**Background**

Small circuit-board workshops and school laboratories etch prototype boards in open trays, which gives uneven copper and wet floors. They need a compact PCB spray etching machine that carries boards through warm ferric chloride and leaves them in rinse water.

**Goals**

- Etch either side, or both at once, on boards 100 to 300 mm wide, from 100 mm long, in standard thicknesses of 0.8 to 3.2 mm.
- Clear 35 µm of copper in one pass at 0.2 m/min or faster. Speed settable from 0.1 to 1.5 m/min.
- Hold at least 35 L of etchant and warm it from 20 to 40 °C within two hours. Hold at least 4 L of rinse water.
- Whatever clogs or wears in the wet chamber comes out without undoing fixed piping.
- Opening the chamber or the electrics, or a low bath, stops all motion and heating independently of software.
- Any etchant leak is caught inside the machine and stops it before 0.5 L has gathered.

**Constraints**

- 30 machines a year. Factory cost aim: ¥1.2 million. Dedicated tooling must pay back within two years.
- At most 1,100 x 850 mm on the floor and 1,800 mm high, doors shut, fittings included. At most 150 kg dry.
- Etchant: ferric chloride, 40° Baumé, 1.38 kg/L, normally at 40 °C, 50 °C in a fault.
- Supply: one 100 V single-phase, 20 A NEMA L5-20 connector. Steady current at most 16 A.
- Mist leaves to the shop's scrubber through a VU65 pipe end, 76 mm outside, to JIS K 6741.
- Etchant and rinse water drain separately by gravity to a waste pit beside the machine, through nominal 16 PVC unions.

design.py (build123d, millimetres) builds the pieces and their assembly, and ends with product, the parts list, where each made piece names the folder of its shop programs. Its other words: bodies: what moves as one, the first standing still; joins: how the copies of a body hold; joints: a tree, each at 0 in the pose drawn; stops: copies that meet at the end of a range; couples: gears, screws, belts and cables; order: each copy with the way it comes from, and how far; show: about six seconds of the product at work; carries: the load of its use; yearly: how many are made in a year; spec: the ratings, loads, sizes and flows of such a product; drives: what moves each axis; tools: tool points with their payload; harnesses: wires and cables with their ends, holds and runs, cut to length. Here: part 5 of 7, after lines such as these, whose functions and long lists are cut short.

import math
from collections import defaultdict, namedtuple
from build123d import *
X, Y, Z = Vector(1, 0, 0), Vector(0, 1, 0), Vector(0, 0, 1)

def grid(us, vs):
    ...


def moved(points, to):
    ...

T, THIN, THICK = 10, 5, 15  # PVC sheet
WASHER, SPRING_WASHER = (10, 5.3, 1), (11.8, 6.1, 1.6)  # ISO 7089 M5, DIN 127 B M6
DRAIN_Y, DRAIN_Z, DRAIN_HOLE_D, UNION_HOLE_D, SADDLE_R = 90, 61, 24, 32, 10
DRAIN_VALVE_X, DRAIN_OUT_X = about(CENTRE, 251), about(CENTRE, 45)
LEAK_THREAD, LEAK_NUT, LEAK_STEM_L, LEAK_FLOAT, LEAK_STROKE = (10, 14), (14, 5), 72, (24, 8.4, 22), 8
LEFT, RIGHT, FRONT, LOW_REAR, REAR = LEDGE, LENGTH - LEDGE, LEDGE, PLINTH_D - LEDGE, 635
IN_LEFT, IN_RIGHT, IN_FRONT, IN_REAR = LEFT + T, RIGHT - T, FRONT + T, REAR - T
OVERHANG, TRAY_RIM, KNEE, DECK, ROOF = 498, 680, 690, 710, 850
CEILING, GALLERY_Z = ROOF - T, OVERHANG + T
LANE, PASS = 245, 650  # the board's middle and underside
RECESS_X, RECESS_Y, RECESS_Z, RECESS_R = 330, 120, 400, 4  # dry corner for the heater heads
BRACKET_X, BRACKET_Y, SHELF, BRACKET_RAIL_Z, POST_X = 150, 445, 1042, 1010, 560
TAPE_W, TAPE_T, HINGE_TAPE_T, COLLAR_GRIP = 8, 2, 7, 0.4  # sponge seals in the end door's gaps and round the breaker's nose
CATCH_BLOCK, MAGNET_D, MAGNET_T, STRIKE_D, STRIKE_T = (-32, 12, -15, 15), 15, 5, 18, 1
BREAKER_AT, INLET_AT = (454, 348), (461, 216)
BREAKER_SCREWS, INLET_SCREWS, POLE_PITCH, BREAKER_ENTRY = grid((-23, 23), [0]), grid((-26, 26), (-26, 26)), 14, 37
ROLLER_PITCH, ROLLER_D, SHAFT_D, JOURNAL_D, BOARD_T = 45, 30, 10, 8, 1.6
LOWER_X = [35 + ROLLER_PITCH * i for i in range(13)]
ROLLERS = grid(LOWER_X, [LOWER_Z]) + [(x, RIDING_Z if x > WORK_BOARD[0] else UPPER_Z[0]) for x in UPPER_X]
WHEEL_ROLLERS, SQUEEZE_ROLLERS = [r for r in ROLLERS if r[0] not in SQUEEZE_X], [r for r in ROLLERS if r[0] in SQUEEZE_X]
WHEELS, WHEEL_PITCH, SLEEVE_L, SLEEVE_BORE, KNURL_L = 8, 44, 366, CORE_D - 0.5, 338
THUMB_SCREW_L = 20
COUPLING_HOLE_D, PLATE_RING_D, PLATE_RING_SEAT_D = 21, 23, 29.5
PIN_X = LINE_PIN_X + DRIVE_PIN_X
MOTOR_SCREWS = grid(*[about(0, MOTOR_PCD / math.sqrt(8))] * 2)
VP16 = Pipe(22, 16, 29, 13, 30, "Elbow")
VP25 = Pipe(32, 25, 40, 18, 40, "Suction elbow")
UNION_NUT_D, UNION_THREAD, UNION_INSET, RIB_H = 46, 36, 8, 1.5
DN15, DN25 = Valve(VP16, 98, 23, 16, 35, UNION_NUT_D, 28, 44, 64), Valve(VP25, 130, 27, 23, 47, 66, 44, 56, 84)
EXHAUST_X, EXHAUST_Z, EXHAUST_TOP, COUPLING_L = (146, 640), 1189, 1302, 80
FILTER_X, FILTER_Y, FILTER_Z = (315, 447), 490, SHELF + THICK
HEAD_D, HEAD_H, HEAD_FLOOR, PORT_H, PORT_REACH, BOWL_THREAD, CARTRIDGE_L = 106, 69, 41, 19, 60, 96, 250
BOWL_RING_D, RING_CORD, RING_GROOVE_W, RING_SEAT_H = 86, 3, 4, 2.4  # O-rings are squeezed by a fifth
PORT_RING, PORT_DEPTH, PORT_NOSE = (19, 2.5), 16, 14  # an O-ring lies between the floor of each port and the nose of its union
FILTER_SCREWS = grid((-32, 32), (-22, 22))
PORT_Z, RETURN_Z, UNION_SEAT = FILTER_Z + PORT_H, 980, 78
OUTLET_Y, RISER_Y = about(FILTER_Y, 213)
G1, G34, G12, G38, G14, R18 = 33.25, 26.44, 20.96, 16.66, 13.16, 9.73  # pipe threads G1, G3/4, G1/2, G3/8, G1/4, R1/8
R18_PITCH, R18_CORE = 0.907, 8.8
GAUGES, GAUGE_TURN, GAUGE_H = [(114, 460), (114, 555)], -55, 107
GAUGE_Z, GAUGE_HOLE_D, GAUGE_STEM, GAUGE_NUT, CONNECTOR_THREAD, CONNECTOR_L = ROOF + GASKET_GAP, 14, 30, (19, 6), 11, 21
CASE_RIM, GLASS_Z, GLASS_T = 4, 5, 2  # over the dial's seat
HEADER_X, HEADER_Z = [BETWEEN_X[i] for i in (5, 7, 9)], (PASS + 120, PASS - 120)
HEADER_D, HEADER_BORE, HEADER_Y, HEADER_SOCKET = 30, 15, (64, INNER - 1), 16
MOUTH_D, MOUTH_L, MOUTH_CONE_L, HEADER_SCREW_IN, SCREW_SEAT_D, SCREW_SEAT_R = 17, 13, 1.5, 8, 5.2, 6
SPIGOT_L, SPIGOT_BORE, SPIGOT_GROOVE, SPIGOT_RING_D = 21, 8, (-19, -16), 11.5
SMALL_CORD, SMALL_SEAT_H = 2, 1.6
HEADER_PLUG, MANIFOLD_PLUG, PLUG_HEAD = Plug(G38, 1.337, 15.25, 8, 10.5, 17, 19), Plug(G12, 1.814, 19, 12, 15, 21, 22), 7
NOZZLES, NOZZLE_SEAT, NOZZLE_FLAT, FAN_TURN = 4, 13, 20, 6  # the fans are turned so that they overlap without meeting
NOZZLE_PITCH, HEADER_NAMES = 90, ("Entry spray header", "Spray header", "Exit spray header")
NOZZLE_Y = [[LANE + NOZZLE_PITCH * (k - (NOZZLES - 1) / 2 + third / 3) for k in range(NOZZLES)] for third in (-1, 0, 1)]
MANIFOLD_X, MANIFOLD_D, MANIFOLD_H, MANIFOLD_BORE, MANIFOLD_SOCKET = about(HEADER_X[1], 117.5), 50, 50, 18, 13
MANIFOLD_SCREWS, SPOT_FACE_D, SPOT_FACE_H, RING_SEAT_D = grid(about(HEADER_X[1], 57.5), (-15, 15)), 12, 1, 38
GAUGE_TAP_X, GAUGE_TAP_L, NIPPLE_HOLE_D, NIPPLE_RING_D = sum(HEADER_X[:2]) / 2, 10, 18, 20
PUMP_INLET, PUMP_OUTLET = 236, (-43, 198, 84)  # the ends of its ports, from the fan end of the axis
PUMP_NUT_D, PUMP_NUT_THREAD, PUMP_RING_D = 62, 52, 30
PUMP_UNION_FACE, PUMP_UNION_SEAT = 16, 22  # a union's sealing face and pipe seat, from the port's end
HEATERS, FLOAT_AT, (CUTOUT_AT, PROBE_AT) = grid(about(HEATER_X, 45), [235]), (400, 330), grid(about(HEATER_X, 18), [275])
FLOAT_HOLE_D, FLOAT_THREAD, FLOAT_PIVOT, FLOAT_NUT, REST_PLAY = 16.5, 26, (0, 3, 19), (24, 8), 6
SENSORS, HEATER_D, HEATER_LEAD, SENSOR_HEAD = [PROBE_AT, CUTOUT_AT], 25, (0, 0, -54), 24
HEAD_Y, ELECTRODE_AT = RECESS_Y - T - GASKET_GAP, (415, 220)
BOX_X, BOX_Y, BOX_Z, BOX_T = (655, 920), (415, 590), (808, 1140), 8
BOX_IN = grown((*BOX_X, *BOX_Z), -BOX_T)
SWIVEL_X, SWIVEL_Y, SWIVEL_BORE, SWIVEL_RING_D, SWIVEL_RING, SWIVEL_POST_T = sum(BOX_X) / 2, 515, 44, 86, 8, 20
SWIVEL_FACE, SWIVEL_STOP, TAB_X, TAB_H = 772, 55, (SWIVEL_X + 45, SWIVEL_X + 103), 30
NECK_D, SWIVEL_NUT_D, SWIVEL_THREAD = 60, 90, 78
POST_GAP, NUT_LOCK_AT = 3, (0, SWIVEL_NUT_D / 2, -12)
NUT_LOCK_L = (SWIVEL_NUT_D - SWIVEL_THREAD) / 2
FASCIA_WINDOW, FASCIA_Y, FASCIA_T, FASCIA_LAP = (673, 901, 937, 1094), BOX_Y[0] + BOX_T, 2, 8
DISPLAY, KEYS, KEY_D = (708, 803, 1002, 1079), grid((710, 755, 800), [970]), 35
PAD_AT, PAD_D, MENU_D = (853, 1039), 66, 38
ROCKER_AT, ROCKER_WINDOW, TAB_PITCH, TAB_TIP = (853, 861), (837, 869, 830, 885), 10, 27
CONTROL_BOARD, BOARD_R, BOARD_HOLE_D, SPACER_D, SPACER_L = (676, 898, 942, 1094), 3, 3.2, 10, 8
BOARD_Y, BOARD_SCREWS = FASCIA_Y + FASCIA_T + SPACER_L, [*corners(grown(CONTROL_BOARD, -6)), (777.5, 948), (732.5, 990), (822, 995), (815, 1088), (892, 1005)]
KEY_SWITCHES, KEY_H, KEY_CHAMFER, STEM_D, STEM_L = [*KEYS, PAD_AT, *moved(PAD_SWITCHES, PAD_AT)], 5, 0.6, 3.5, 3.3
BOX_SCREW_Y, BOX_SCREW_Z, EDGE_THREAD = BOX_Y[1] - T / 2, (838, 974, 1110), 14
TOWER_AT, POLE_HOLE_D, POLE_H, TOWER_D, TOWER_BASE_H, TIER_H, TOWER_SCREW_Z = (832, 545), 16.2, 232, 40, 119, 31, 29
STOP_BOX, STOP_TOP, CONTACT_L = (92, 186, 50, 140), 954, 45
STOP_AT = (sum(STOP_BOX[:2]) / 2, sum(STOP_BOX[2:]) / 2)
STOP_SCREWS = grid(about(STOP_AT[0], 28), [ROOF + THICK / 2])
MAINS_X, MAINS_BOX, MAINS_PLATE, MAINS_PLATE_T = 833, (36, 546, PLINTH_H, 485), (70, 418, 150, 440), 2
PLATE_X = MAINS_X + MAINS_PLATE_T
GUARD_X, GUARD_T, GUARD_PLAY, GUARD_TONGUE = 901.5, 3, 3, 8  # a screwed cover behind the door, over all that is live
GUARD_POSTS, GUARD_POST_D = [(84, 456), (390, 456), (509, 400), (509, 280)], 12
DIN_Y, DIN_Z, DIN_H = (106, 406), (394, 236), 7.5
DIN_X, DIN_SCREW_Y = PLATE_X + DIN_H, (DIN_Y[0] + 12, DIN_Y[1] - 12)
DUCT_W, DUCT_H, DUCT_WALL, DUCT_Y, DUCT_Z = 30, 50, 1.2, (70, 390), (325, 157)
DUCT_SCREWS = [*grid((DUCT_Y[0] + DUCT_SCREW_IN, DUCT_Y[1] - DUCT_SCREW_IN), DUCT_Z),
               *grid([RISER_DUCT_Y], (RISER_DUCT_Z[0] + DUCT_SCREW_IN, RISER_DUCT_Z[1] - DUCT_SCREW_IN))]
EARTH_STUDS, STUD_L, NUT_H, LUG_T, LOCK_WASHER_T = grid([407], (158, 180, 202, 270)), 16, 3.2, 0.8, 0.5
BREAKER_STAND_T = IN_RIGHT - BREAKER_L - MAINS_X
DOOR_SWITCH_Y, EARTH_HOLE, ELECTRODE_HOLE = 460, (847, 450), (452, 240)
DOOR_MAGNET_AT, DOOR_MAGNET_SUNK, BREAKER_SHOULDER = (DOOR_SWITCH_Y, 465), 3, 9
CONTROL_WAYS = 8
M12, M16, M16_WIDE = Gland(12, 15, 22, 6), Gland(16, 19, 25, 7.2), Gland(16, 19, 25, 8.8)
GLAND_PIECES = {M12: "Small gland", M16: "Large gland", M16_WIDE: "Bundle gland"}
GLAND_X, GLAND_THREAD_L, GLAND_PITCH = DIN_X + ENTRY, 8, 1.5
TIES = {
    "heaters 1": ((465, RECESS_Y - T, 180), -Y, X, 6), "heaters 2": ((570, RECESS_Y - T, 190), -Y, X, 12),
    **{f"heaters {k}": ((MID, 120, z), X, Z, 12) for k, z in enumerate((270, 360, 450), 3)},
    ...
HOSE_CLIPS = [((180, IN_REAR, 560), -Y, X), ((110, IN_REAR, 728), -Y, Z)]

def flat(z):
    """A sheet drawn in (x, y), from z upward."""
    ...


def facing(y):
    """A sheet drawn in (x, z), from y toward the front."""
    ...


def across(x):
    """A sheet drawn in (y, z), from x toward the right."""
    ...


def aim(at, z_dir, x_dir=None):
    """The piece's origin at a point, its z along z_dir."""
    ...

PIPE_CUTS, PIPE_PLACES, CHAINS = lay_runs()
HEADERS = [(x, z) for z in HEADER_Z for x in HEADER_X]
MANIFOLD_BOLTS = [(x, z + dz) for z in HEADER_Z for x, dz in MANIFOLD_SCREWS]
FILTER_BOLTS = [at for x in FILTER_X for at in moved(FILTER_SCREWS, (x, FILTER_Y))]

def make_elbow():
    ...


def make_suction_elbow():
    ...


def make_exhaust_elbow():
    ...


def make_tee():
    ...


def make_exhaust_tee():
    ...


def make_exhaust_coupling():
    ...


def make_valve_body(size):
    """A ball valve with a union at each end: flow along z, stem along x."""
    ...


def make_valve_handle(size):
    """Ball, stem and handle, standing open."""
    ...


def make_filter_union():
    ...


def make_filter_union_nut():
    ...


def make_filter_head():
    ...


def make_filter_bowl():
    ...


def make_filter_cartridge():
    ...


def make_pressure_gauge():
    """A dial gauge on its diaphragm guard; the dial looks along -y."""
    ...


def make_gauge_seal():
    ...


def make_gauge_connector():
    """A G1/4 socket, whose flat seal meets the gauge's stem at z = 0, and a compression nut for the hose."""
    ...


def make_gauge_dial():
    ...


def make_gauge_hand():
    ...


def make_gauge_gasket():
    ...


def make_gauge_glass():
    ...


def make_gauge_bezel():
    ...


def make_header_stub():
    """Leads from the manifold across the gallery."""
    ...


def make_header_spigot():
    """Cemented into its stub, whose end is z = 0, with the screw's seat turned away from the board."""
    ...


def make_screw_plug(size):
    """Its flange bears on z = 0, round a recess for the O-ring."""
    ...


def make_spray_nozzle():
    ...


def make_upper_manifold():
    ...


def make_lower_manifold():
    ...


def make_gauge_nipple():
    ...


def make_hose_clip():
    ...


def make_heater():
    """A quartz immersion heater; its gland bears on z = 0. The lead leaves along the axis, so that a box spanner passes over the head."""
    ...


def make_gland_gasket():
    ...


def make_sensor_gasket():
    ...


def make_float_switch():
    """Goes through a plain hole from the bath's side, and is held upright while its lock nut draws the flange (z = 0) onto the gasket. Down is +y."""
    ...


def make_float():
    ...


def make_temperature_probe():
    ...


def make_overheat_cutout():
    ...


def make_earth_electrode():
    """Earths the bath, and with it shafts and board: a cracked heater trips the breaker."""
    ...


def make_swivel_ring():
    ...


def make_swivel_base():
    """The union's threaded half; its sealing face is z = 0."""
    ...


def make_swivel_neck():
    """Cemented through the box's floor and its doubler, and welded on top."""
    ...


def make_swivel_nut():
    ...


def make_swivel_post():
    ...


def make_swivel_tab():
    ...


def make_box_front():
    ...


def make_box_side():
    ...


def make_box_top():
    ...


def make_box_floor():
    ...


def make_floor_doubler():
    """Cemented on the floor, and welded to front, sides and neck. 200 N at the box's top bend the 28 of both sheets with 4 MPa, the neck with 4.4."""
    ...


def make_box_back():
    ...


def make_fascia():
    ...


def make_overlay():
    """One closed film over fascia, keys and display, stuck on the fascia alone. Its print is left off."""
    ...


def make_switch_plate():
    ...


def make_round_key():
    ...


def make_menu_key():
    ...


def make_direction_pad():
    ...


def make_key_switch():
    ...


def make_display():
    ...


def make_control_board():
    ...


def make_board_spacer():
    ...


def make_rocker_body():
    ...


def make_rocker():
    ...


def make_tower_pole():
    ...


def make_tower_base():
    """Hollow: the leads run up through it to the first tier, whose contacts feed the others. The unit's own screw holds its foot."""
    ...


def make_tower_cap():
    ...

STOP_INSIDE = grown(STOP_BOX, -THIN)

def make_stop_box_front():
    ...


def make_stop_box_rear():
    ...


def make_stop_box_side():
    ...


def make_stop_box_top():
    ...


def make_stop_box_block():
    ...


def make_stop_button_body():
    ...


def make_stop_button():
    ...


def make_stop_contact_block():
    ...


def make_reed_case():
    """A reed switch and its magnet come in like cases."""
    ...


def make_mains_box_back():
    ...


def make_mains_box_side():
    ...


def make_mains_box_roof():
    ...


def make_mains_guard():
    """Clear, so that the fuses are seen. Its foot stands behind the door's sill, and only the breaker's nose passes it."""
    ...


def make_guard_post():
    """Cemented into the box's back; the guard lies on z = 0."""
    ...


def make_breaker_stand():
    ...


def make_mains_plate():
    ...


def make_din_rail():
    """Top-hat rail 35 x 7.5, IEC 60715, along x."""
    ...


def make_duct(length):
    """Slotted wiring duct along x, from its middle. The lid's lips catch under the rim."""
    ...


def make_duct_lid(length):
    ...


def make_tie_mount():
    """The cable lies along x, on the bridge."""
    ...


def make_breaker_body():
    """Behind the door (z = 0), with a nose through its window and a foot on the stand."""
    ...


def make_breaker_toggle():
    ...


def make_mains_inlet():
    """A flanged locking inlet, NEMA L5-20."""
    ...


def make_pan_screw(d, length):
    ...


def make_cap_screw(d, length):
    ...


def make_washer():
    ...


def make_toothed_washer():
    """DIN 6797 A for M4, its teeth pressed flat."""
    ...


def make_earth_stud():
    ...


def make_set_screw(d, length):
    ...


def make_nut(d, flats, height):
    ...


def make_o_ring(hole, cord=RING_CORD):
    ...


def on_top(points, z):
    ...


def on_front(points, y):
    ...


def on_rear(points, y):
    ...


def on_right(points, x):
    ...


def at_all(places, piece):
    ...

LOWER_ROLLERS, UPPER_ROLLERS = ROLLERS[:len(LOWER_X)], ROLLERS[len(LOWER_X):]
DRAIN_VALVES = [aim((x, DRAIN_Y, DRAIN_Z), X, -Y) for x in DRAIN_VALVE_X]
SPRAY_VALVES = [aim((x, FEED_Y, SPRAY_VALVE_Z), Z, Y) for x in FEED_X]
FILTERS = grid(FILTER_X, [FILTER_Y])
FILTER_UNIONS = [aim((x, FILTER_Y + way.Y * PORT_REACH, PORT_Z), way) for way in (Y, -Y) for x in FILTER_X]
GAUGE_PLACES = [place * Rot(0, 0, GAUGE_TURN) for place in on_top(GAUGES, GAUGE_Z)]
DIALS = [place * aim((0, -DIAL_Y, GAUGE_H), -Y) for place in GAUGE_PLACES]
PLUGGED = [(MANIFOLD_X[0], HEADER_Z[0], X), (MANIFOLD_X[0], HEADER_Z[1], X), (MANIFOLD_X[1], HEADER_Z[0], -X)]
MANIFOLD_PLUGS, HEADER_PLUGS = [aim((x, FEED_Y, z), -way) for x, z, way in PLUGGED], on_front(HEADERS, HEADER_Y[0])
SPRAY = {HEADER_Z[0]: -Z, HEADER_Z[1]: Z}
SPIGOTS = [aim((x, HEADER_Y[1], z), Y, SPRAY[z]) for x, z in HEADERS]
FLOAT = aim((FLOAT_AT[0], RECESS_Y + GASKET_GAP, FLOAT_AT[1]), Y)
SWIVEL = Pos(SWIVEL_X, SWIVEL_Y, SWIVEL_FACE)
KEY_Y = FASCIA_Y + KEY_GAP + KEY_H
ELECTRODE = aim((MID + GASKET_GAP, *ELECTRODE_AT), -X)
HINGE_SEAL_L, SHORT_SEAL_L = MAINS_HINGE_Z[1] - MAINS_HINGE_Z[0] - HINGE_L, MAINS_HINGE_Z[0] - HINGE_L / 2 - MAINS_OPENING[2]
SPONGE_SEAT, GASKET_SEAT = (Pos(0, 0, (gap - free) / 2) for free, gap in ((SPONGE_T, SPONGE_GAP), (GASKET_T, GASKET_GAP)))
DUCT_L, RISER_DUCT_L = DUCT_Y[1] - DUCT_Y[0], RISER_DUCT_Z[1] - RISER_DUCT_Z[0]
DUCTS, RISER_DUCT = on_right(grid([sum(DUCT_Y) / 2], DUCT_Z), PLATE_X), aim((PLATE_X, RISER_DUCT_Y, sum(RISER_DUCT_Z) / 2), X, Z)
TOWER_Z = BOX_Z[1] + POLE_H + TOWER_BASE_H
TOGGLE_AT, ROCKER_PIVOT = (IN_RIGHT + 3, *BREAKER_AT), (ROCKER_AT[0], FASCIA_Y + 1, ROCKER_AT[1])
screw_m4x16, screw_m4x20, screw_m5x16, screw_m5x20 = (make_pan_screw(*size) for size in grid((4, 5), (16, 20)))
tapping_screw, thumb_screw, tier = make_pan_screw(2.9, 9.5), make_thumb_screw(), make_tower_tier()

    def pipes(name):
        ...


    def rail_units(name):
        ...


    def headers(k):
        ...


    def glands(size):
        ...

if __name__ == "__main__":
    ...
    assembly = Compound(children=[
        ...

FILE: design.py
        *at_all(PIPE_PLACES["Elbow"], make_elbow()),  # Elbow
        *at_all(PIPE_PLACES["Suction elbow"], make_suction_elbow()),  # Suction elbow
        *at_all([aim((FILTER_X[1], RISER_Y, RETURN_Z), Z, -X), aim((DRAIN_OUT_X[1], DRAIN_Y, DRAIN_Z), Y)], make_tee()),  # Tee
        *at_all(DRAIN_VALVES + SPRAY_VALVES, make_valve_body(DN15)),  # Valve body
        *at_all([v * Rot(90, 0, 0) for v in DRAIN_VALVES] + SPRAY_VALVES, make_valve_handle(DN15)),  # Valve handle
        *at_all(on_top(FILTERS, FILTER_Z), make_filter_head()),  # Filter head
        *at_all(on_top(FILTERS, FILTER_Z + HEAD_FLOOR - RING_SEAT_H / 2), make_o_ring(BOWL_RING_D)),  # Filter O-ring
        *at_all(on_top(FILTERS, FILTER_Z + HEAD_FLOOR), make_filter_bowl()),  # Filter bowl
        *at_all(on_top(FILTERS, FILTER_Z + HEAD_FLOOR), make_filter_cartridge()),  # Filter cartridge
        *at_all([aim((*at, SHELF - T), -Z) for at in FILTER_BOLTS], make_pan_screw(5, 35)),  # Filter screw
        *at_all(FILTER_UNIONS, make_filter_union()),  # Filter union
        *at_all(FILTER_UNIONS, make_filter_union_nut()),  # Filter union nut
        *at_all([place * Pos(0, 0, -(PORT_NOSE + PORT_DEPTH) / 2) for place in FILTER_UNIONS], make_o_ring(*PORT_RING)),  # Port O-ring
        Pos(0, REAR, HEADER_Z[0]) * make_upper_manifold(),  # Upper manifold-1
        Pos(0, REAR, HEADER_Z[1]) * make_lower_manifold(),  # Lower manifold-1
        *at_all(MANIFOLD_PLUGS, make_screw_plug(MANIFOLD_PLUG)),  # Manifold plug
        *at_all([place * Pos(0, 0, SMALL_SEAT_H / 2) for place in MANIFOLD_PLUGS], make_o_ring(MANIFOLD_PLUG.ring, SMALL_CORD)),  # Manifold plug O-ring
        *at_all(on_rear(MANIFOLD_BOLTS, REAR + MANIFOLD_D - SPOT_FACE_H), make_washer()),  # Manifold washer
        *at_all(on_rear(MANIFOLD_BOLTS, REAR + MANIFOLD_D - SPOT_FACE_H + WASHER[2]), make_cap_screw(5, 60)),  # Manifold screw
        *at_all(on_rear(grid([GAUGE_TAP_X], HEADER_Z), REAR + RING_SEAT_H / 2), make_o_ring(NIPPLE_RING_D)),  # Nipple O-ring
        *at_all(on_front(grid([GAUGE_TAP_X], HEADER_Z), REAR), make_gauge_nipple()),  # Gauge nipple
        *headers(0),  # Entry spray header
        *headers(1),  # Spray header
        *headers(2),  # Exit spray header
        *at_all(HEADER_PLUGS, make_screw_plug(HEADER_PLUG)),  # Header plug
        *at_all([place * Pos(0, 0, SMALL_SEAT_H / 2) for place in HEADER_PLUGS], make_o_ring(HEADER_PLUG.ring, SMALL_CORD)),  # Header plug O-ring
        *at_all(on_rear(HEADERS, 0), make_header_stub()),  # Header stub
        *at_all(SPIGOTS, make_header_spigot()),  # Header spigot
        *at_all([place * Pos(0, 0, sum(SPIGOT_GROOVE) / 2) for place in SPIGOTS], make_o_ring(SPIGOT_RING_D, SMALL_CORD)),  # Spigot O-ring
        *at_all([place * aim((-SCREW_SEAT_R - THUMB_SCREW_L, 0, -HEADER_SCREW_IN), -X) for place in SPIGOTS], thumb_screw),  # Header screw
        *at_all(on_rear(HEADERS, REAR + RING_SEAT_H / 2), make_o_ring(HEADER_D)),  # Header O-ring
        *at_all([aim(Vector(x, y, z) + SPRAY[z] * NOZZLE_SEAT, SPRAY[z]) * Rot(0, 0, FAN_TURN) for x, z in HEADERS for y in NOZZLE_Y[HEADER_X.index(x)]], make_spray_nozzle()),  # Spray nozzle
        *at_all(GAUGE_PLACES, make_pressure_gauge()),  # Pressure gauge
        *at_all([place * GASKET_SEAT for place in on_top(GAUGES, ROOF)], make_gauge_seal()),  # Gauge seal
        *at_all(on_top(GAUGES, CEILING - GAUGE_NUT[1]), make_nut(G14, *GAUGE_NUT)),  # Gauge nut
        *at_all(on_top(GAUGES, GAUGE_Z - GAUGE_STEM), make_gauge_connector()),  # Gauge connector
        *at_all(DIALS, make_gauge_dial()),  # Gauge dial
        *at_all(DIALS, make_gauge_hand()),  # Gauge hand
        *at_all([dial * Pos(0, 0, CASE_RIM) for dial in DIALS], make_gauge_gasket()),  # Gauge gasket
        *at_all([dial * Pos(0, 0, GLASS_Z) for dial in DIALS], make_gauge_glass()),  # Gauge glass
        *at_all(DIALS, make_gauge_bezel()),  # Gauge bezel
        *at_all(on_rear(HEATERS, HEAD_Y), make_heater()),  # Heater
        *at_all([place * GASKET_SEAT for place in on_rear(HEATERS, HEAD_Y)], make_gland_gasket()),  # Gland gasket
        FLOAT * make_float_switch(),  # Float switch-1
        FLOAT * make_float(),  # Float-1
        *at_all(on_front([FLOAT_AT], RECESS_Y - T), make_nut(16, *FLOAT_NUT)),  # Float nut
        *at_all(on_rear([PROBE_AT], HEAD_Y), make_temperature_probe()),  # Temperature probe
        *at_all(on_rear([CUTOUT_AT], HEAD_Y), make_overheat_cutout()),  # Overheat cutout
        ELECTRODE * make_earth_electrode(),  # Earth electrode-1
        *at_all([place * GASKET_SEAT for place in (*on_rear(SENSORS, HEAD_Y), *on_rear([FLOAT_AT], RECESS_Y), ELECTRODE)], make_sensor_gasket()),  # Sensor gasket

        *at_all(on_top(grid(EXHAUST_X, [LANE]), ROOF), make_exhaust_coupling()),  # Exhaust coupling
        *pipes("Exhaust riser"),  # Exhaust riser
        *pipes("Exhaust cross pipe"),  # Exhaust cross pipe
        *pipes("Exhaust outlet"),  # Exhaust outlet
        *at_all(PIPE_PLACES["Exhaust elbow"], make_exhaust_elbow()),  # Exhaust elbow
        Pos(EXHAUST_X[0], LANE, EXHAUST_Z) * make_exhaust_tee(),  # Exhaust tee-1

        Pos(SWIVEL_X, SWIVEL_Y, DECK) * make_swivel_ring(),  # Swivel ring-1
        SWIVEL * make_swivel_base(),  # Swivel base-1
        SWIVEL * Pos(0, 0, -RING_SEAT_H / 2) * make_o_ring(54),  # Swivel O-ring-1
        SWIVEL * make_swivel_neck(),  # Swivel neck-1
        SWIVEL * make_swivel_nut(),  # Swivel nut-1
        SWIVEL * aim(NUT_LOCK_AT, Y) * make_set_screw(3, NUT_LOCK_L),  # Swivel lock screw-1
        across(SWIVEL_X - SWIVEL_STOP - SWIVEL_POST_T) * make_swivel_post(),  # Swivel post-1
        *at_all(map(facing, (SWIVEL_Y - SWIVEL_STOP + T, SWIVEL_Y + SWIVEL_STOP)), make_swivel_tab()),  # Swivel tab
        facing(FASCIA_Y) * make_box_front(),  # Box front-1
        *at_all(map(across, (BOX_X[0], BOX_IN[1])), make_box_side()),  # Box side
        flat(BOX_IN[3]) * make_box_top(),  # Box top-1
        flat(BOX_Z[0]) * make_box_floor(),  # Box floor-1
        flat(BOX_IN[2]) * make_floor_doubler(),  # Floor doubler-1
        facing(BOX_Y[1]) * make_box_back(),  # Box back-1
        *at_all([aim((x, BOX_SCREW_Y, z), way) for x, way in zip(BOX_X, (-X, X)) for z in BOX_SCREW_Z], screw_m4x16),  # Box screw
        facing(FASCIA_Y + FASCIA_T) * make_fascia(),  # Fascia-1
        facing(FASCIA_Y) * make_overlay(),  # Overlay-1
        facing(FASCIA_Y + FASCIA_T) * make_switch_plate(),  # Switch plate-1
        aim((CONTROL_BOARD[1], BOARD_Y, CONTROL_BOARD[2]), Y, -X) * make_control_board(),  # Control board-1
        *at_all(on_front(BOARD_SCREWS, BOARD_Y), make_board_spacer()),  # Board spacer
        *at_all(on_rear(BOARD_SCREWS, BOARD_Y + BOARD_T), make_pan_screw(3, 8)),  # Board screw
        facing(BOARD_Y) * make_display(),  # Display-1
        *at_all(on_front(KEY_SWITCHES, BOARD_Y), make_key_switch()),  # Key switch
        *at_all(on_front(KEYS, KEY_Y), make_round_key()),  # Round key
        *at_all(on_front([PAD_AT], KEY_Y), make_menu_key()),  # Menu key
        *at_all(on_front([PAD_AT], KEY_Y), make_direction_pad()),  # Direction pad
        *at_all(on_front([ROCKER_AT], FASCIA_Y), make_rocker_body()),  # Rocker body
        aim(ROCKER_PIVOT, -Y) * make_rocker(),  # Rocker-1
        Pos(*TOWER_AT, BOX_Z[1]) * make_tower_pole(),  # Tower pole-1
        aim((*TOWER_AT, BOX_IN[3]), -Z) * make_nut(16, 24, 8),  # Pole nut-1
        Pos(*TOWER_AT, TOWER_Z - TOWER_BASE_H) * make_tower_base(),  # Tower base-1
        Pos(*TOWER_AT, TOWER_Z) * tier,  # Green lamp-1
        Pos(*TOWER_AT, TOWER_Z + TIER_H) * tier,  # Amber lamp-1
        Pos(*TOWER_AT, TOWER_Z + 2 * TIER_H) * tier,  # Red lamp-1
        Pos(*TOWER_AT, TOWER_Z + 3 * TIER_H) * make_tower_cap(),  # Tower cap-1
        facing(STOP_INSIDE[2]) * make_stop_box_front(),  # Stop box front-1
        facing(STOP_BOX[3]) * make_stop_box_rear(),  # Stop box rear-1
        *at_all(map(across, (STOP_BOX[0], STOP_INSIDE[1])), make_stop_box_side()),  # Stop box side
        flat(STOP_TOP - THIN) * make_stop_box_top(),  # Stop box top-1
        flat(ROOF) * make_stop_box_block(),  # Stop box block-1
        *at_all(on_rear(STOP_SCREWS, STOP_BOX[3]), screw_m4x16),  # Stop box screw
        Pos(*STOP_AT, STOP_TOP) * make_stop_button_body(),  # Stop button body-1
        Pos(*STOP_AT, STOP_TOP) * make_stop_button(),  # Stop button-1
        Pos(*STOP_AT, STOP_TOP - THIN) * make_stop_contact_block(),  # Stop contact block-1

        across(MAINS_X - T) * make_mains_box_back(),  # Mains box back-1
        *at_all(map(facing, (MAINS_BOX[0] + THIN, MAINS_BOX[1])), make_mains_box_side()),  # Mains box side
        flat(MAINS_BOX[3]) * make_mains_box_roof(),  # Mains box roof-1
        across(MAINS_X) * make_mains_plate(),  # Mains plate-1
        *at_all(on_right(GUARD_POSTS, GUARD_X), make_guard_post()),  # Guard post
        across(GUARD_X) * make_mains_guard(),  # Mains guard-1
        *at_all(on_right(GUARD_POSTS, GUARD_X + GUARD_T), make_pan_screw(4, 12)),  # Guard screw
        *at_all(on_right(grid([0], DIN_Z), PLATE_X), make_din_rail()),  # DIN rail
        *at_all(on_right(grid(DIN_SCREW_Y, DIN_Z), PLATE_X + 1), make_pan_screw(4, 12)),  # DIN rail screw
        *rail_units("Sensor terminals"),  # Sensor terminals
        *rail_units("Switch terminals"),  # Switch terminals
        *rail_units("Leak terminals"),  # Leak terminals
        *rail_units("Heater terminals"),  # Heater terminals
        *rail_units("Pump terminals"),  # Pump terminals
        *rail_units("Control terminals"),  # Control terminals
        *rail_units("Motor driver"),  # Motor driver
        *rail_units("Power supply"),  # Power supply
        *rail_units("Supply fuse"),  # Supply fuse
        *rail_units("Pump relay"),  # Pump relay
        *rail_units("Overload relay"),  # Overload relay
        *rail_units("Pump fuse"),  # Pump fuse
        *rail_units("Heater fuse"),  # Heater fuse
        *rail_units("Solid state relay"),  # Solid state relay
        *rail_units("Contactor"),  # Contactor
        *rail_units("Noise filter"),  # Noise filter
        *at_all(DUCTS, make_duct(DUCT_L)),  # Duct
        *at_all(DUCTS, make_duct_lid(DUCT_L)),  # Duct lid
        RISER_DUCT * make_duct(RISER_DUCT_L),  # Riser duct-1
        RISER_DUCT * make_duct_lid(RISER_DUCT_L),  # Riser duct lid-1
        *at_all(on_right(DUCT_SCREWS, PLATE_X + DUCT_WALL), make_pan_screw(4, 12)),  # Duct screw
        *at_all(on_right(EARTH_STUDS, MAINS_X), make_earth_stud()),  # Earth stud
        *at_all(on_right(EARTH_STUDS, PLATE_X + LUG_T), make_toothed_washer()),  # Earth washer
        *at_all(on_right(EARTH_STUDS, PLATE_X + LUG_T + LOCK_WASHER_T), make_nut(4, 7, NUT_H)),  # Earth nut
        *glands(M12),  # Small gland
        *glands(M16),  # Large gland
        *glands(M16_WIDE),  # Bundle gland
        *at_all([aim(at, normal, way) for at, normal, way, _ in TIES.values()], make_tie_mount()),  # Tie mount
        *at_all([aim(Vector(at) - way * THIN / 2, way, normal.cross(way)) for at, normal, way in HOSE_CLIPS], make_hose_clip()),  # Hose clip
        aim((IN_RIGHT - 16, DOOR_SWITCH_Y, MAINS_BOX[3]), -Z, Y) * make_reed_case(),  # Door switch-1
        aim((IN_RIGHT + DOOR_MAGNET_SUNK, *DOOR_MAGNET_AT), -X, Y) * make_reed_case(),  # Door magnet-1
        *at_all(on_right([BREAKER_AT], MAINS_X), make_breaker_stand()),  # Breaker stand
        *at_all(on_right([BREAKER_AT], IN_RIGHT), make_breaker_body()),  # Breaker body
        aim(TOGGLE_AT, X, Y) * Rot(20, 0, 0) * make_breaker_toggle(),  # Breaker toggle-1
        *at_all(on_right(moved(BREAKER_SCREWS, BREAKER_AT), MAINS_X + BREAKER_STAND_T + 4), screw_m4x16),  # Breaker screw
        *at_all(on_right([INLET_AT], RIGHT), make_mains_inlet()),  # Mains inlet
        *at_all(on_right(moved(INLET_SCREWS, INLET_AT), RIGHT + 3), make_pan_screw(4, 12)),  # Inlet screw
    ])


# ---------------------------------------------------------------- Pieces
IVORY, GREY, BLACK, RED, BLUE, WHITE = (f"#{c} plastic" for c in ("e9e5d4", "56727f", "16181c", "c4201c", "0a5cae", "f2f1ea"))
TITANIUM, STAINLESS = "titanium grade 2", "stainless steel 304"


def made(material, finish, *names, **more):
    return {n: {"folder": n.lower().replace(" ", "_"), "material": material, "finish": finish, **more} for n in names}


def bought(what, finish, material, grams, *threads):
    return {"bought": what, "finish": finish, "material": material, "grams": grams, **({"threads": list(threads)} if threads else {})}


def standard(what, *names, material=STAINLESS):
    return {n: {"bought": what, "material": material, "finish": STAINLESS} for n in names}


def thread(male, d, pitch, start, way, length):
    return {"male": male, "d": d, "pitch": pitch, "from": Vector(start), "to": Vector(start) + way * length}


HINGE = "cranked butt hinge 36 x 2 with drive-in pin, stainless"
GEAR_MOTOR = "brushless gear motor 24 V 30 W, 100:1, 60 square"
MAGNET_PUMP = "magnet-drive pump 100 V 260 W, 20 L/min at 14 m, with thermal protector"
BALL_VALVE, LARGE_VALVE = (f"PVC true-union ball valve DN{size}, socket ends, PTFE seats, FKM seals" for size in (15, 25))
PUMP_UNION, FLOAT_SWITCH = "PVC union 25 with G1 female end and its flat FKM seal", "side float switch 24 V 0.5 A, M16, for mounting from inside"
LEAK_SWITCH = "upright float switch 24 V 0.5 A, M10, opens on rising"
FILTER = "PP filter housing for 250 cartridges, G3/4, FKM seal"
FILTER_UNION, DRAIN_UNION, LINE_UNION, SWIVEL_UNION = "PVC union 16 with G3/4 male end", "PVC panel union 16", "PVC union 16", "PVC union 50"
GAUGE = "diaphragm pressure gauge 75, 0.4 MPa, G1/4 bulkhead stem"
ROCKER, STOP = "rocker switch 250 V 6 A", "emergency stop button 22, latching, twist release, 2 NC"
BREAKER = "earth-leakage breaker 2-pole 100 V 20 A 15 mA"

pieces = {
    **made("PVC", IVORY, "Plinth floor", "Plinth top", "Plinth front", "Plinth rear", "Plinth end", "Plinth rib", "Drain plate",
           "Front wall", "Left wall", "Right wall", "Lower rear wall", "Upper rear wall", "Middle wall", "Inner wall", "Slope", "Roof",
           "Sump floor", "Sump bearer", "Recess wall", "Recess side", "Recess roof", "Cover frame", "Access cover", "Level mark",
           "Partition", "Header rest", "Heater rest", "Heater guard", "Wiper bar", "Gallery floor", "Drive floor", "Deck", "Tray back", "Tray floor",
           "Hood face", "Hood front", "Hood rear", "Hood top", "Hood lip", "Bracket cheek", "Bracket front", "Bracket rear", "Filter shelf",
           "Filter pad", "Gallery cover", "Drive cover", "Service cover", "Pipe cover back", "Pipe cover side", "Pipe cover lug",
           "Pump door", "End door", "Catch block", "Motor plate", "Tail plate", "Pump stand", "Pump stand leg",
           "Swivel ring", "Swivel post", "Swivel tab", "Box front", "Box side", "Box top", "Box floor", "Box back", "Board spacer",
           "Round key", "Direction pad", "Stop box front", "Stop box rear", "Stop box side", "Stop box top", "Stop box block",
           "Mains box back", "Mains box side", "Mains box roof", "Breaker stand", "Guard post", "Hose clip", "Screw cap",
           "Cleanout frame", "Cleanout cover", "Nip bar", "Suction saddle", "Floor doubler", "Seal plate", "Leak bracket",
           "Drip tray floor", "Drip tray rim", "Drip tray side"),

    **made("PVC", "clear", "Lid pane", "Lid long rim", "Lid cross rim", "Lid curb", "Lid handle", "Inner lid", "Inner lid grip",
           "Lid key", "Gallery pane", "Pane frame", "Door handle", "Mains guard"),
    **made("PET", "clear", "Overlay"),
    **made("PVC", "#1f5560 clear", "Level pane"),
    **made("PVC", GREY, *PIPE_CUTS, "Front rail", "Rear rail", "Rail dowel", "Strainer", "Upper manifold", "Lower manifold", "Leak well",
           *HEADER_NAMES, "Header stub", "Header spigot", "Infeed keeper", "Chamber keeper", "Exit keeper", "Chamber comb", "Exit comb"),
    **made("PVC", BLUE, "Fascia", "Switch plate", "Menu key"),
    **made(TITANIUM, TITANIUM, "Wheel shaft", "Squeeze shaft", "Line shaft", "Drive shaft", "Gear pin"),
    **made("PP", WHITE, "Conveyor wheel", "Upper gear", "Roller gear"),
    **made("PVDF", WHITE, "Line gear", "Coupling block"),
    **made("UHMW-PE", WHITE, "Roller bush", "Floating bush", "Shaft hanger"),
    **made("acetal (POM)", WHITE, "Drive gear", "Shaft collar"),
    **made("stainless steel 303", STAINLESS, "Motor pinion"),
    **made("foam", "#77796f rubber", "Pane gasket", "Gallery gasket", "Cleanout gasket", "Breaker collar"),  # closed-cell EPDM sponge
    **made("rubber EPDM", "black rubber", "Wiper", "Curtain", "Gland gasket", "Sensor gasket", "Gauge seal"),
    **made("rubber EPDM", "#77796f rubber", "Squeeze sleeve"),
    **made("stainless steel 430", STAINLESS, "Catch strike"),
    **made("galvanised steel DX51D", "zinc steel", "Mains plate"),
    **made("FR4", "green plastic", "Control board"),
    "Work board": {**bought("copper-clad FR4 board 250 x 300 x 1.6", "copper", "FR4", 260), "prop": True},

    **standard("ISO7045 M5x20", "Drain plate screw", "Access cover screw", "Gallery cover screw", "Pipe cover screw", "Cleanout screw"),
    **standard("ISO7045 M5x16", "Drive cover screw", "Service cover screw"),
    **standard("ISO7045 M5x35", "Filter screw"),
    **standard("ISO7045 M4x20", "Handle screw"),
    **standard("ISO7045 M4x16", "Box screw", "Stop box screw", "Breaker screw"),
    **standard("ISO7045 M4x12", "DIN rail screw", "Duct screw", "Inlet screw", "Guard screw"),
    **standard("STUD M4x16", "Earth stud"),
    **standard("ISO4032 M4", "Earth nut"),
    **standard("ISO7045 M3x8", "Board screw"),
    **standard("TAPPING 2.9x9.5", "Frame leaf screw", "Door leaf screw"),
    **standard("ISO4762 M4x20", "Motor screw"),  # with thread locker, as is the next
    **standard("ISO4026 M4x5", "Pinion screw"),
    **standard("ISO4026 M3x6", "Swivel lock screw"),
    **standard("ISO7045 M4x20", "Rail screw", material=TITANIUM),
    **standard("ISO4762 M4x20", "Wiper screw", material=TITANIUM),
    **standard("ISO10642 M4x30", "Pane screw", material=TITANIUM),
    **standard("ISO7089 M5", "Manifold washer", "Seal plate washer", material=TITANIUM),
    **standard("ISO4762 M5x25", "Seal plate screw", material=TITANIUM),
    **standard("ISO4762 M6x20", "Pump screw"),
    **standard("ISO4762 M4x50", "Hanger screw", material=TITANIUM),
    **standard("ISO4762 M5x60", "Manifold screw", material=TITANIUM),
    "Bearing outer": {"bought": "BEARING 6000"},
    "Bearing inner": {"bought": "BEARING 6000"},
    "Catch magnet": {"bought": f"MAGNET {MAGNET_D}x{MAGNET_T}"},
    "Header O-ring": {"bought": "ORING 30x3", "material": "rubber FKM"},
    "Nipple O-ring": {"bought": f"ORING {NIPPLE_RING_D}x{RING_CORD}", "material": "rubber FKM"},
    "Filter O-ring": {"bought": f"ORING {BOWL_RING_D}x{RING_CORD}", "material": "rubber FKM"},
    "Port O-ring": {"bought": "ORING {}x{}".format(*PORT_RING), "material": "rubber FKM"},
    "Pump O-ring": {"bought": f"ORING {PUMP_RING_D}x{RING_CORD}", "material": "rubber FKM"},
    "Seal plate O-ring": {"bought": f"ORING {PLATE_RING_D}x{RING_CORD}", "material": "rubber FKM"},
    **{f"{name} O-ring": {"bought": f"ORING {hole}x{SMALL_CORD}", "material": "rubber FKM"}
       for name, hole in (("Spigot", SPIGOT_RING_D), ("Header plug", HEADER_PLUG.ring), ("Manifold plug", MANIFOLD_PLUG.ring))},
    "Swivel O-ring": {"bought": "ORING 54x3", "material": "rubber EPDM"},

    "Earth washer": bought("toothed lock washer 4.3, DIN 6797 A", STAINLESS, "stainless spring steel 301", 0.1),
    "Pump washer": bought("spring lock washer 6.1, DIN 127 B", STAINLESS, "stainless spring steel 301", 1),
    "Hinge frame leaf": bought(HINGE, STAINLESS, STAINLESS, 18),
    "Hinge door leaf": bought(HINGE, STAINLESS, STAINLESS, 14),
    "Hinge pin": bought(HINGE, STAINLESS, STAINLESS, 2),
    "Door seal": bought(f"self-adhesive EPDM sponge tape {TAPE_W} x {TAPE_T}", "light grey rubber", "foam", 2),
    **{name: bought(f"self-adhesive EPDM sponge tape {TAPE_W} x {HINGE_TAPE_T} x {length:g}", "light grey rubber", "foam", round(length / 120, 1))
       for name, length in (("Hinge seal", HINGE_SEAL_L), ("Short hinge seal", SHORT_SEAL_L))},
    **{name: bought(f"knurled thumb screw M5 x {THUMB_SCREW_L}", WHITE, "PVDF", 3, thread(True, 5, 0.8, (0, 0, 0), -Z, THUMB_SCREW_L))
       for name in ("Keeper screw", "Strainer screw", "Header screw")},
    **{name: bought(f"flanged hexagon screw plug {label}", WHITE, "PP", grams, thread(True, size.thread, size.pitch, (0, 0, 0), -Z, size.length))
       for name, label, size, grams in (("Header plug", "G3/8", HEADER_PLUG, 4), ("Manifold plug", "G1/2", MANIFOLD_PLUG, 7))},
    "Shaft seal": bought("lip seal 10 x 22 x 7, FKM", "black rubber", "rubber FKM", 3),
    "Conveyor motor": bought(GEAR_MOTOR, "black paint", "aluminium A380", 950, *(thread(False, 4, 0.7, (*at, 0), Z, 12) for at in MOTOR_SCREWS)),
    "Conveyor motor shaft": bought(GEAR_MOTOR, "steel C45", "steel C45", 50),
    # Only the casing is PP; the motor's frame is earthed aluminium
    "Pump body": bought(MAGNET_PUMP, "dark grey paint", "PP-GF30", 7800, thread(True, G1, 2.309, (0, 0, PUMP_INLET), -Z, 18),
                        thread(True, G1, 2.309, (PUMP_OUTLET[0], -PUMP_OUTLET[2], PUMP_OUTLET[1]), Y, 18)),
    "Pump union": bought(PUMP_UNION, GREY, "PVC", 45, thread(False, G1, 2.309, (0, 0, 0), -Z, 16), thread(True, PUMP_NUT_THREAD, 2, (0, 0, 0), Z, PUMP_UNION_FACE)),
    "Pump union nut": bought(PUMP_UNION, BLACK, "PVC", 30, thread(False, PUMP_NUT_THREAD, 2, (0, 0, 4), Z, PUMP_UNION_SEAT - 4)),
    **{name: bought(f"PVC union tail with socket {size.bore}", GREY, "PVC", size.d) for name, size in (("Suction adapter", VP25), ("Delivery adapter", VP16))},
    "Pump impeller": bought(MAGNET_PUMP, BLACK, "PP-GF30", 250),
    "Elbow": bought("PVC socket elbow 16, JIS K 6743", GREY, "PVC", 35),
    "Tee": bought("PVC socket tee 16, JIS K 6743", GREY, "PVC", 48),
    "Suction elbow": bought("PVC socket elbow 25, JIS K 6743", GREY, "PVC", 80),
    "Exhaust elbow": bought("PVC drain elbow 65, JIS K 6739", GREY, "PVC", 175),
    "Exhaust tee": bought("PVC drain tee 65, JIS K 6739", GREY, "PVC", 230),
    "Exhaust coupling": bought("PVC drain coupling 65, JIS K 6739", GREY, "PVC", 125),
    "Valve body": bought(BALL_VALVE, GREY, "PVC", 110),
    "Valve handle": bought(BALL_VALVE, RED, "PVC", 30),
    "Suction valve body": bought(LARGE_VALVE, GREY, "PVC", 300),
    "Suction valve handle": bought(LARGE_VALVE, RED, "PVC", 65),
    "Drain union": bought(DRAIN_UNION, BLACK, "PVC", 45, thread(True, UNION_THREAD, 2, (0, 0, 0), Z, 20)),
    "Drain union nut": bought(DRAIN_UNION, BLACK, "PVC", 18, thread(False, UNION_THREAD, 2, (0, 0, 4), Z, 16)),
    "Riser union": bought(LINE_UNION, GREY, "PVC", 45, thread(True, UNION_THREAD, 2, (0, 0, -UNION_INSET), Z, 2 * UNION_INSET)),
    "Riser union nut": bought(LINE_UNION, BLACK, "PVC", 18, thread(False, UNION_THREAD, 2, (0, 0, -UNION_INSET), Z, 2 * UNION_INSET)),
    "Filter union": bought(FILTER_UNION, GREY, "PVC", 95, thread(True, G34, 1.814, (0, 0, 0), -Z, PORT_NOSE), thread(True, 40, 2, (0, 0, 46), Z, 25)),
    "Filter union nut": bought(FILTER_UNION, BLACK, "PVC", 25, thread(False, 40, 2, (0, 0, 48), Z, 23)),
    "Filter head": bought(FILTER, "#10285c plastic", "PP", 390, thread(False, BOWL_THREAD, 4, (0, 0, HEAD_H), -Z, HEAD_H - HEAD_FLOOR),
                          *(thread(False, G34, 1.814, way * PORT_REACH + Z * PORT_H, -way, PORT_DEPTH) for way in (Y, -Y)),
                          *(thread(False, 5, 0.8, (*at, 0), Z, 13) for at in FILTER_SCREWS)),
    "Filter bowl": bought(FILTER, "#14a0a0 plastic", "PP", 390, thread(True, BOWL_THREAD, 4, (0, 0, 0), Z, HEAD_H - HEAD_FLOOR)),
    "Filter cartridge": bought("wound PP filter cartridge 250 x 65 x 30, 50 um", WHITE, "PP", 160),
    "Spray nozzle": bought("flat fan nozzle R1/8, 70 deg and 1 L/min of water at 0.15 MPa", WHITE, "PP", 2, thread(True, R18, R18_PITCH, (0, 0, 0), -Z, 5)),
    "Gauge nipple": bought("compression fitting R1/8 for tube 6", WHITE, "PP", 2, thread(True, R18, R18_PITCH, (0, 0, 0), -Z, 7)),
    "Pressure gauge": bought(GAUGE, BLACK, "PVC", 380, thread(True, G14, 1.337, (0, 0, 0), -Z, GAUGE_STEM)),
    "Gauge nut": bought("lock nut G1/4", WHITE, "PP", 1, thread(False, G14, 1.337, (0, 0, 0), Z, GAUGE_NUT[1])),
    "Gauge connector": bought("compression fitting for tube 6, G1/4 female with flat FKM seal", WHITE, "PP", 5, thread(False, G14, 1.337, (0, 0, 0), Z, CONNECTOR_THREAD)),
    "Gauge dial": bought(GAUGE, "white paint", "aluminium 5052-H32", 10),
    "Gauge hand": bought(GAUGE, "black paint", "aluminium 5052-H32", 0.3),
    "Gauge gasket": bought(GAUGE, BLACK, "rubber EPDM", 1),
    "Gauge glass": bought(GAUGE, "clear", "glass", 20),
    "Gauge bezel": bought(GAUGE, "black paint", STAINLESS, 20),
    "Heater": bought("quartz immersion heater 100 V 500 W with thermal fuse, cold ends of 30, M36 gland, axial lead", WHITE, "quartz glass", 420, thread(True, 36, 2, (0, 0, 0), Z, 16)),
    **{name: bought(what, WHITE, material, 40, thread(True, 16, 2, (0, 0, 0), Z, 16)) for name, what, material in (
        ("Temperature probe", "sheathed thermistor probe 10k, M16", "PTFE"),
        ("Overheat cutout", "sheathed thermal cut-out 50 C, 125 V 15 A, M16", "PTFE"),
        ("Earth electrode", "titanium earthing electrode with lead, M16", TITANIUM))},
    "Float switch": bought(FLOAT_SWITCH, WHITE, "PP", 35, thread(True, 16, 2, (0, 0, 0), -Z, FLOAT_THREAD)),
    "Float": bought(FLOAT_SWITCH, WHITE, "PP", 7),
    "Float nut": bought("lock nut M16", WHITE, "PP", 2, thread(False, 16, 2, (0, 0, 0), Z, FLOAT_NUT[1])),
    "Leak switch": bought(LEAK_SWITCH, WHITE, "PP", 12, thread(True, LEAK_THREAD[0], 1.5, (0, 0, 0), Z, LEAK_THREAD[1])),
    "Leak float": bought(LEAK_SWITCH, WHITE, "PP", 6),
    "Leak switch nut": bought("lock nut M10", WHITE, "PP", 0.5, thread(False, LEAK_THREAD[0], 1.5, (0, 0, 0), Z, LEAK_NUT[1])),

    "Swivel base": bought(SWIVEL_UNION, GREY, "PVC", 190, thread(True, SWIVEL_THREAD, 3, (0, 0, 0), -Z, 26)),
    "Swivel neck": bought(SWIVEL_UNION, GREY, "PVC", 85),
    "Swivel nut": bought(SWIVEL_UNION, GREY, "PVC", 85, thread(False, SWIVEL_THREAD, 3, (0, 0, -24), Z, 34),
                         thread(False, 3, 0.5, NUT_LOCK_AT, -Y, NUT_LOCK_L)),  # the fitter drills and taps the M3
    "Display": bought("graphic LCD module 5 inch, 5 V 1 W", "#0a0d1c plastic", "glass", 110),
    "Key switch": bought("tact switch 6 x 6 x 8", BLACK, "PA6", 0.4),
    "Rocker body": bought(ROCKER, BLACK, "PA6", 9),
    "Rocker": bought(ROCKER, RED, "PC", 2),
    "Tower pole": bought("pole 18 x 250 for a signal tower", "chrome", "aluminium 6063-T6", 100,
                         thread(True, 16, 1.5, (0, 0, 0), -Z, 20), thread(True, 18, 1.5, (0, 0, POLE_H), Z, 20)),
    "Pole nut": bought("thin nut M16 x 1.5", STAINLESS, STAINLESS, 18, thread(False, 16, 1.5, (0, 0, 0), Z, 8)),
    "Tower base": bought("signal tower base 40, 24 V", IVORY, "ABS", 90, thread(False, 18, 1.5, (0, 0, 0), Z, 20)),
    **{f"{colour.title()} lamp": bought(f"LED tier 40 for a signal tower, {colour}, 24 V 1 W", f"#{shade} plastic", "PC", 25)
       for colour, shade in (("green", "0c8f52"), ("amber", "f2661a"), ("red", "dc2a20"))},
    "Tower cap": bought("cap 40 for a signal tower", IVORY, "ABS", 8),
    "Stop button body": bought(STOP, BLACK, "PA6", 20, thread(True, 22, 1, (0, 0, 0), -Z, 20)),
    "Stop button": bought(STOP, RED, "PA6", 12),
    "Stop contact block": bought(STOP, BLACK, "PA6", 30, thread(False, 22, 1, (0, 0, 0), -Z, 17)),
    **{f"{where} switch": bought("reed safety switch 24 V 0.5 A, closes within 12 mm, with leads", WHITE, "ABS", 8) for where in ("Lid", "Inner lid", "Door")},
    **{f"{where} magnet": bought("cased actuating magnet", WHITE, "ABS", 8) for where in ("Lid", "Inner lid", "Door")},
    "DIN rail": bought("top-hat rail 35 x 7.5 x 300", "zinc steel", "galvanised steel DX51D", 110),
    "Motor driver": bought("brushless motor driver 24 V 30 W with torque limit, rail mount", BLACK, "PC", 130),
    "Power supply": bought("power supply 100 V to 24 V 60 W, class II, rail mount", "light grey plastic", "PC", 190),
    **{f"{load} fuse": bought(f"fuse holder 10 x 38 with fuse {amps} A, rail mount", "light grey plastic", "PA6", 60) for load, amps in (("Supply", 2), ("Pump", 6), ("Heater", 12))},
    "Noise filter": bought("mains filter 250 V 3 A, rail mount", BLACK, "PC", 90),
    **{f"{use} terminals": bought(f"terminal block {ways}-way, {mm2} mm2, two wires a clamp, rail mount", "grey plastic", "PA6", 8 * ways)
       for use, ways, mm2 in (("Sensor", 4, 2.5), ("Switch", 8, 1.5), ("Leak", 2, 1.5), ("Heater", 2, 4), ("Pump", 3, 4), ("Control", CONTROL_WAYS, 1.5))},
    "Pump relay": bought("relay 250 V 10 A, coil 24 V, rail mount", BLACK, "PA6", 70),
    "Overload relay": bought("thermal overload relay 250 V, set to 4 A, with alarm contact, rail mount", "light grey plastic", "PA6", 90),
    "Solid state relay": bought("solid-state relay 240 V 20 A with heat sink, rail mount", BLACK, "PA6", 220),
    "Contactor": bought("contactor 3-pole 25 A with 1 NO auxiliary contact, coil 24 V, two wires of 4 mm2 a clamp, rail mount", "light grey plastic", "PA6", 310),
    **{name: bought(f"slotted wiring duct {DUCT_W} x {DUCT_H} x {length:g}", "grey plastic", "PVC", round(0.16 * length)) for name, length in (("Duct", DUCT_L), ("Riser duct", RISER_DUCT_L))},
    **{f"{name} lid": bought(f"lid {DUCT_W} x {length - 4:g} for wiring duct", "grey plastic", "PVC", round(0.06 * length)) for name, length in (("Duct", DUCT_L), ("Riser duct", RISER_DUCT_L))},
    **{name: bought(f"cable gland M{size.thread} x 1.5, with a sealing insert for its cables", "light grey plastic", "PA6", size.thread / 2,
                    thread(True, size.thread, GLAND_PITCH, (0, 0, 0), -Z, GLAND_THREAD_L)) for size, name in GLAND_PIECES.items()},
    "Tie mount": bought("self-adhesive cable tie mount 12 x 12", WHITE, "ABS", 0.3),
    "Breaker body": bought(BREAKER, BLACK, "bakelite", 180),
    "Breaker toggle": bought(BREAKER, BLACK, "PA6", 2),
    "Mains inlet": bought("flanged locking inlet NEMA L5-20, 125 V 20 A", "#7f949a plastic", "PA6", 90),
}

# ---------------------------------------------------------------- Order of assembly, and the joins made on the way
joins = []


def each(name, count, first=1):
    return [f"{name}-{k}" for k in range(first, first + count)]


def one(name):
    return name if name[-1].isdigit() or name[0] == "@" else f"{name}-1"


def join(kind, copies, partners):
    """Joins each copy to all partners, or, if these are a list, each to its own."""
    copies = [copies] if isinstance(copies, str) else copies
    pairs = zip(copies, partners) if isinstance(partners, list) else grid(copies, (partners,) if isinstance(partners, str) else partners)
    joins.extend([one(a), one(b), kind] for a, b in pairs)


def fit(copies, *way_out, **joined):
    """One step. way_out: the straight moves that lead from its place to the open.

    Welds are hot-gas welds. Glue is solvent cement between PVC pieces, epoxy on magnets, strikes and reed cases, and the tie mounts' own pads."""
    for kind, partners in joined.items():
        join(kind, copies, partners)
    step = {"put": [one(c) for c in ([copies] if isinstance(copies, str) else copies)]}
    if len(way_out) == 1:
        return {**step, "from": way_out[0].normalized(), "travel": way_out[0].length}
    return {**step, "path": way_out} if way_out else step


def unit(name, steps, *way_out, **joined):
    """Built aside, then put in; joined: for each kind, pairs of its copies and their partners."""
    for kind, pairs in joined.items():
        for copies, partners in pairs:
            join(kind, copies, partners)
    return [{"group": name, "steps": steps}, fit(f"@{name}", *way_out)]


def piped(run, start=None, part=slice(None)):
    """The pipes and elbows of a run, each cemented on the one before."""
    steps = []
    for copy, head in CHAINS[run][part]:
        steps.append(fit(copy, head * 60, glue=start) if start else fit(copy))
        start = copy
    return steps


def roller_copies(roller):
    """Its shaft, what is pressed on it inside the chamber, its gear, the gear's pin, and its front and rear bush."""
    row, gear, bush = (LOWER_ROLLERS, "Roller gear", "Roller bush") if roller in LOWER_ROLLERS else (UPPER_ROLLERS, "Upper gear", "Floating bush")
    if roller in WHEEL_ROLLERS:
        n = WHEEL_ROLLERS.index(roller)
        shaft, tread = f"Wheel shaft-{n + 1}", each("Conveyor wheel", WHEELS, WHEELS * n + 1)
    else:
        n = SQUEEZE_ROLLERS.index(roller)
        shaft, tread = f"Squeeze shaft-{n + 1}", [f"Squeeze sleeve-{n + 1}"]
    k = row.index(roller) + 1
    return shaft, tread, f"{gear}-{k}", f"Gear pin-{len(PIN_X) + ROLLERS.index(roller) + 1}", [f"{bush}-{k}", f"{bush}-{k + len(row)}"]


def roller_name(roller):
    return f"{'lower' if roller in LOWER_ROLLERS else 'upper'} roller {LOWER_X.index(roller[0]) + 1}"


def drain_line(k, name, *more):
    """Cemented on the bench; the floors are then lowered over its upright pipes."""
    steps = [fit([f"Valve body-{k}", f"Valve handle-{k}"]), *piped(f"{name} outlet", f"Valve body-{k}", slice(2)), *more]
    return unit(f"{name} drain line", steps, Z * 120, glue=[(f"Drain cross pipe-{k}", f"Plinth rib-{k}")])


def manifold_unit(k, name):
    manifold, (stubs, spigots) = f"{name.title()} manifold", (each(part, 3, 3 * k + 1) for part in ("Header stub", "Header spigot"))
    steps = [fit(manifold), fit(stubs, -Y * 40, glue=manifold), fit(each("Header O-ring", 3, 3 * k + 1), -Y * 240), fit(spigots, -Y * 30, glue=stubs),
             fit(each("Spigot O-ring", 3, 3 * k + 1), -Y * 20), fit([f"Gauge nipple-{k + 1}", f"Nipple O-ring-{k + 1}"], -Y * 30),
             *(fit(f"{part}-{n}", -way * 30) for n, (_, z, way) in enumerate(PLUGGED, 1) if z == HEADER_Z[k] for part in ("Manifold plug O-ring", "Manifold plug"))]
    return unit(f"{name} manifold", steps, Y * 300)


def header_unit(n):
    """Built and aimed on the bench. It goes in and out through the hatch with its nozzles on; a lower one passes between the upper ones' forks."""
    (x, z), (bank, k) = HEADERS[n], divmod(n, len(HEADER_X))
    steps = [fit(f"{HEADER_NAMES[k]}-{bank + 1}"), fit(each("Spray nozzle", NOZZLES, NOZZLES * n + 1), SPRAY[z] * 20),
             fit(f"Header plug O-ring-{n + 1}", -Y * 30), fit(f"Header plug-{n + 1}", -Y * 30)]
    rise = [Z * T, X * ROLLER_PITCH * (-1 if k else 1), Y * SPIGOT_L, Z * (HEADER_Z[0] - z - T), -Y * SPIGOT_L] * bank
    return [*unit(f"header {n + 1}", steps, -Y * (SPIGOT_L + 1), *rise, Z * 130, -Y * 450), fit(f"Header screw-{n + 1}", -SPRAY[z] * 12, X * 25, -Y * 25, Z * (950 - z), -Y * 450)]
